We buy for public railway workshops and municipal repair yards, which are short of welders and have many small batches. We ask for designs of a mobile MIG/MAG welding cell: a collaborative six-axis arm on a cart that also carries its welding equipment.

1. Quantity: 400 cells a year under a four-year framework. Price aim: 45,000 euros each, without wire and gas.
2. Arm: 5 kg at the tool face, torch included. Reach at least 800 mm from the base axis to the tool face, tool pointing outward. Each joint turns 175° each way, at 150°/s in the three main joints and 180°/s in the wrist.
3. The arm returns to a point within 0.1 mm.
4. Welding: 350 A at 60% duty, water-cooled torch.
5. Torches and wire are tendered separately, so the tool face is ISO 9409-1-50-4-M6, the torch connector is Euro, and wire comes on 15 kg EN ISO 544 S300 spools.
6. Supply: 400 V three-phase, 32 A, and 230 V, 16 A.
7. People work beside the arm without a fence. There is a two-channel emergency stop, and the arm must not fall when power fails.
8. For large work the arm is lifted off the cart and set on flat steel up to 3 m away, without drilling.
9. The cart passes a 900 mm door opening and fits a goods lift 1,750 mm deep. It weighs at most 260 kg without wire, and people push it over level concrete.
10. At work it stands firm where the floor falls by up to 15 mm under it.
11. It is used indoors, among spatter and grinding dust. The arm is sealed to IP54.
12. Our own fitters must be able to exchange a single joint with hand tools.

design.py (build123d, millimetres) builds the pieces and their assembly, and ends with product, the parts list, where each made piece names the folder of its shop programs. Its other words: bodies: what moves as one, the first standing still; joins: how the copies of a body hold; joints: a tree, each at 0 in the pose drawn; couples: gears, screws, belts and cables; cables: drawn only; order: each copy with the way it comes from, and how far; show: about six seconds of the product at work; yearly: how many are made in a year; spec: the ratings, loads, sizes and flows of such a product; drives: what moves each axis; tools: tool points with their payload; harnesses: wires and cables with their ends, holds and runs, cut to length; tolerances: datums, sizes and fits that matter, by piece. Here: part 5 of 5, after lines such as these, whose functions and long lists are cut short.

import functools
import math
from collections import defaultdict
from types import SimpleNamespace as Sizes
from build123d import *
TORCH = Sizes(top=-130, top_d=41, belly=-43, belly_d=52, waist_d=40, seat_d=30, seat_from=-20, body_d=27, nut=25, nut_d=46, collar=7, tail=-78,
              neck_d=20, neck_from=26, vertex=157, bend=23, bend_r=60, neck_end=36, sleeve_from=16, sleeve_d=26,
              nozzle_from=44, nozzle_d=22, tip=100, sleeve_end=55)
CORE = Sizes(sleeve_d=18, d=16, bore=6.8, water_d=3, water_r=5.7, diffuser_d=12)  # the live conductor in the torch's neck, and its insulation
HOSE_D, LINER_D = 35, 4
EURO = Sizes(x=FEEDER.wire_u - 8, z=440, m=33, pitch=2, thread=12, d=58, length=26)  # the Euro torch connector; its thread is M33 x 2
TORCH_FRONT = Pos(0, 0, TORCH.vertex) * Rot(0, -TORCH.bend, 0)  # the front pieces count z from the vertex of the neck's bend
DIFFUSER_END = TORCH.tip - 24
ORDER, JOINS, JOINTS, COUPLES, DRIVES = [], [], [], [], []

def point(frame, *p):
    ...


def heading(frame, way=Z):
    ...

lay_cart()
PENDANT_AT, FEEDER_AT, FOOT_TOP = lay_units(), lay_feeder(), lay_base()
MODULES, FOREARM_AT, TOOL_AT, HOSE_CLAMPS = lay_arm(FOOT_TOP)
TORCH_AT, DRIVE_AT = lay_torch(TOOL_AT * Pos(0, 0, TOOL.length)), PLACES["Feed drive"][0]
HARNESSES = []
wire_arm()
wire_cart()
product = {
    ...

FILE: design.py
    # Supply: 230 V, 10 A to the control box; 400 V three-phase, 25 A to the welder, which feeds the cooler and the feeder.
    # 48 V rail: from the control box, fused at 10 A (20 A for seconds), by the arm cable to the foot, then from board to board in AWG18 on 10 A plugs. Each board has its own fuse and surge diode.
    # The tool board takes its 48 V in AWG24 from a plug of its own behind the 4 A fuse of J6's board.
    # The pendant's stop button ends the weld and makes the drives brake; half a second later the box's safety relay opens the rail and the pins drop (stop category 1).
    # The box's brake chopper lies on the arm's side of that relay and takes what the motors give back. If power fails in motion, each brake star slips in its clutch.
    # 12 V, 0.6 A and 3.3 V, 0.15 A and 5 V, 0.13 A rails: made on each drive board. 24 V, 0.5 A: made on the tool board for the tool socket.
    # Each motor: its board's three-phase bridge with a shunt in each leg, by three leads to J5; 13.7 A rated and 20 A peak at J1 to J3, 3.6 and 5.1 A in the wrist.
    # Each brake solenoid: the board's low-side switch, by two leads to J6; without power its spring drops the pin.
    # Each encoder ring: a nonius chip on the board, under it for the rotor and on top for the output. CAN: twisted with the 48 V pair, terminated in the box and on the tool board.
    # Welding current: from the welder to the feed drive, which stands on its insulator, and by the torch hose to the contact tip.
    # Feeder: 24 V by the welder's control cable to the feeder control, which runs the feed motor on one pair of cores and switches the gas valve on another.
    # Coolant: from the cooler to a quick coupling behind the feeder wall, by the blue tail and the hose pack to the torch's neck, and back by the red tail and the second coupling.
    # Earth: by the mains leads to box, welder and cooler; from the box by its own wire to the cart's stud, and by the arm cable and its socket's shell to the foot.
    # The torch hose is a Bowden conduit: the feeder pushes the welding wire through its liner, which runs on through the neck to the contact tip.
    # It bows out in front of the shoulder and slides through the upper arm's guide, which gives J1 and J2 their slack; the forearm's holder grips it.
    "cables": [{"d": HOSE_D, "finish": "#5a5b5d rubber", "through": [
        ["frame", point(DRIVE_AT, EURO.x, 0, EURO.z + EURO.length), (-0.05, 0, 1)], ["frame", (606, -275, 1177), (-0.36, -0.35, 0.92)], ["upper arm", (509, -220, 1325), (-0.72, 0.7, 0.73)],
        HOSE_CLAMPS[0], ["upper arm", (374, -105, 1543), (-0.2, 0.2, 0.96)], ["forearm", (203, -40, 1680), (-1, 0.3, 0)], HOSE_CLAMPS[1],
        ["forearm", (-49, -60, 1608), (-0.35, -0.7, 0.6)], ["forearm", (-78, -120, 1775), (-0.22, -0.1, 0.97)], ["wrist 1", (-210, -140, 1922), (-1, 0, 0)],
        ["tool", (-360, -150, 1786), (-0.4, 0, -0.92)], ["tool", (-403, -150, 1602), (-0.17, 0, -1)], ["tool", point(TORCH_AT, 0, 0, TORCH.top), heading(TORCH_AT)],
        ["tool", point(TORCH_AT, 0, 0, TORCH.tail), heading(TORCH_AT)]]},
        {"d": LINER_D, "finish": "steel", "through": [["tool", point(frame, 0, 0, z), heading(frame)] for frame, z in (
            (TORCH_AT, TORCH.tail), (TORCH_AT, TORCH.vertex - 30), (TORCH_AT * TORCH_FRONT, TORCH.neck_end - 14), (TORCH_AT * TORCH_FRONT, DIFFUSER_END - 8))]}],
    "harnesses": HARNESSES,
    "order": ORDER,
    "show": [{"move": {"J1": 16, "J2": 12, "J3": -5, "J4": -7, "J5": 14, "J6": -12}, "seconds": 1.5},
             {"move": {"J1": -18, "J2": 12, "J3": -5, "J4": -7, "J5": 14, "J6": 18}, "seconds": 2.5, "steady": True},
             {"move": {"J1": -88, "J2": -12, "J3": -22, "J4": 34, "J5": -25, "J6": 40}, "seconds": 1.5},
             {"move": {"J1": 90, "J2": 15, "J3": -30, "J4": 15, "J5": 25, "J6": -40}, "seconds": 2},
             {"move": {"J1": 0, "J2": 0, "J3": 0, "J4": 0, "J5": 0, "J6": 0}, "seconds": 1.5}],
    "spec": {"grams": 235000,
             "mates": [["Tool end-1", "PCD 50"]],
             "flows": [{"of": "shielding gas", "bar": 0.2, "in": point(TORCH_AT, 0, 0, TORCH.tail + 2), "out": point(TORCH_AT * TORCH_FRONT, 5.5, 0, TORCH.tip - 2), "bore": 2},
                       {"of": "coolant", "bar": 3, "in": point(TORCH_AT, 0, CORE.water_r, TORCH.tail + 2), "out": point(TORCH_AT, 0, -CORE.water_r, TORCH.tail + 2), "bore": 2}]},
}
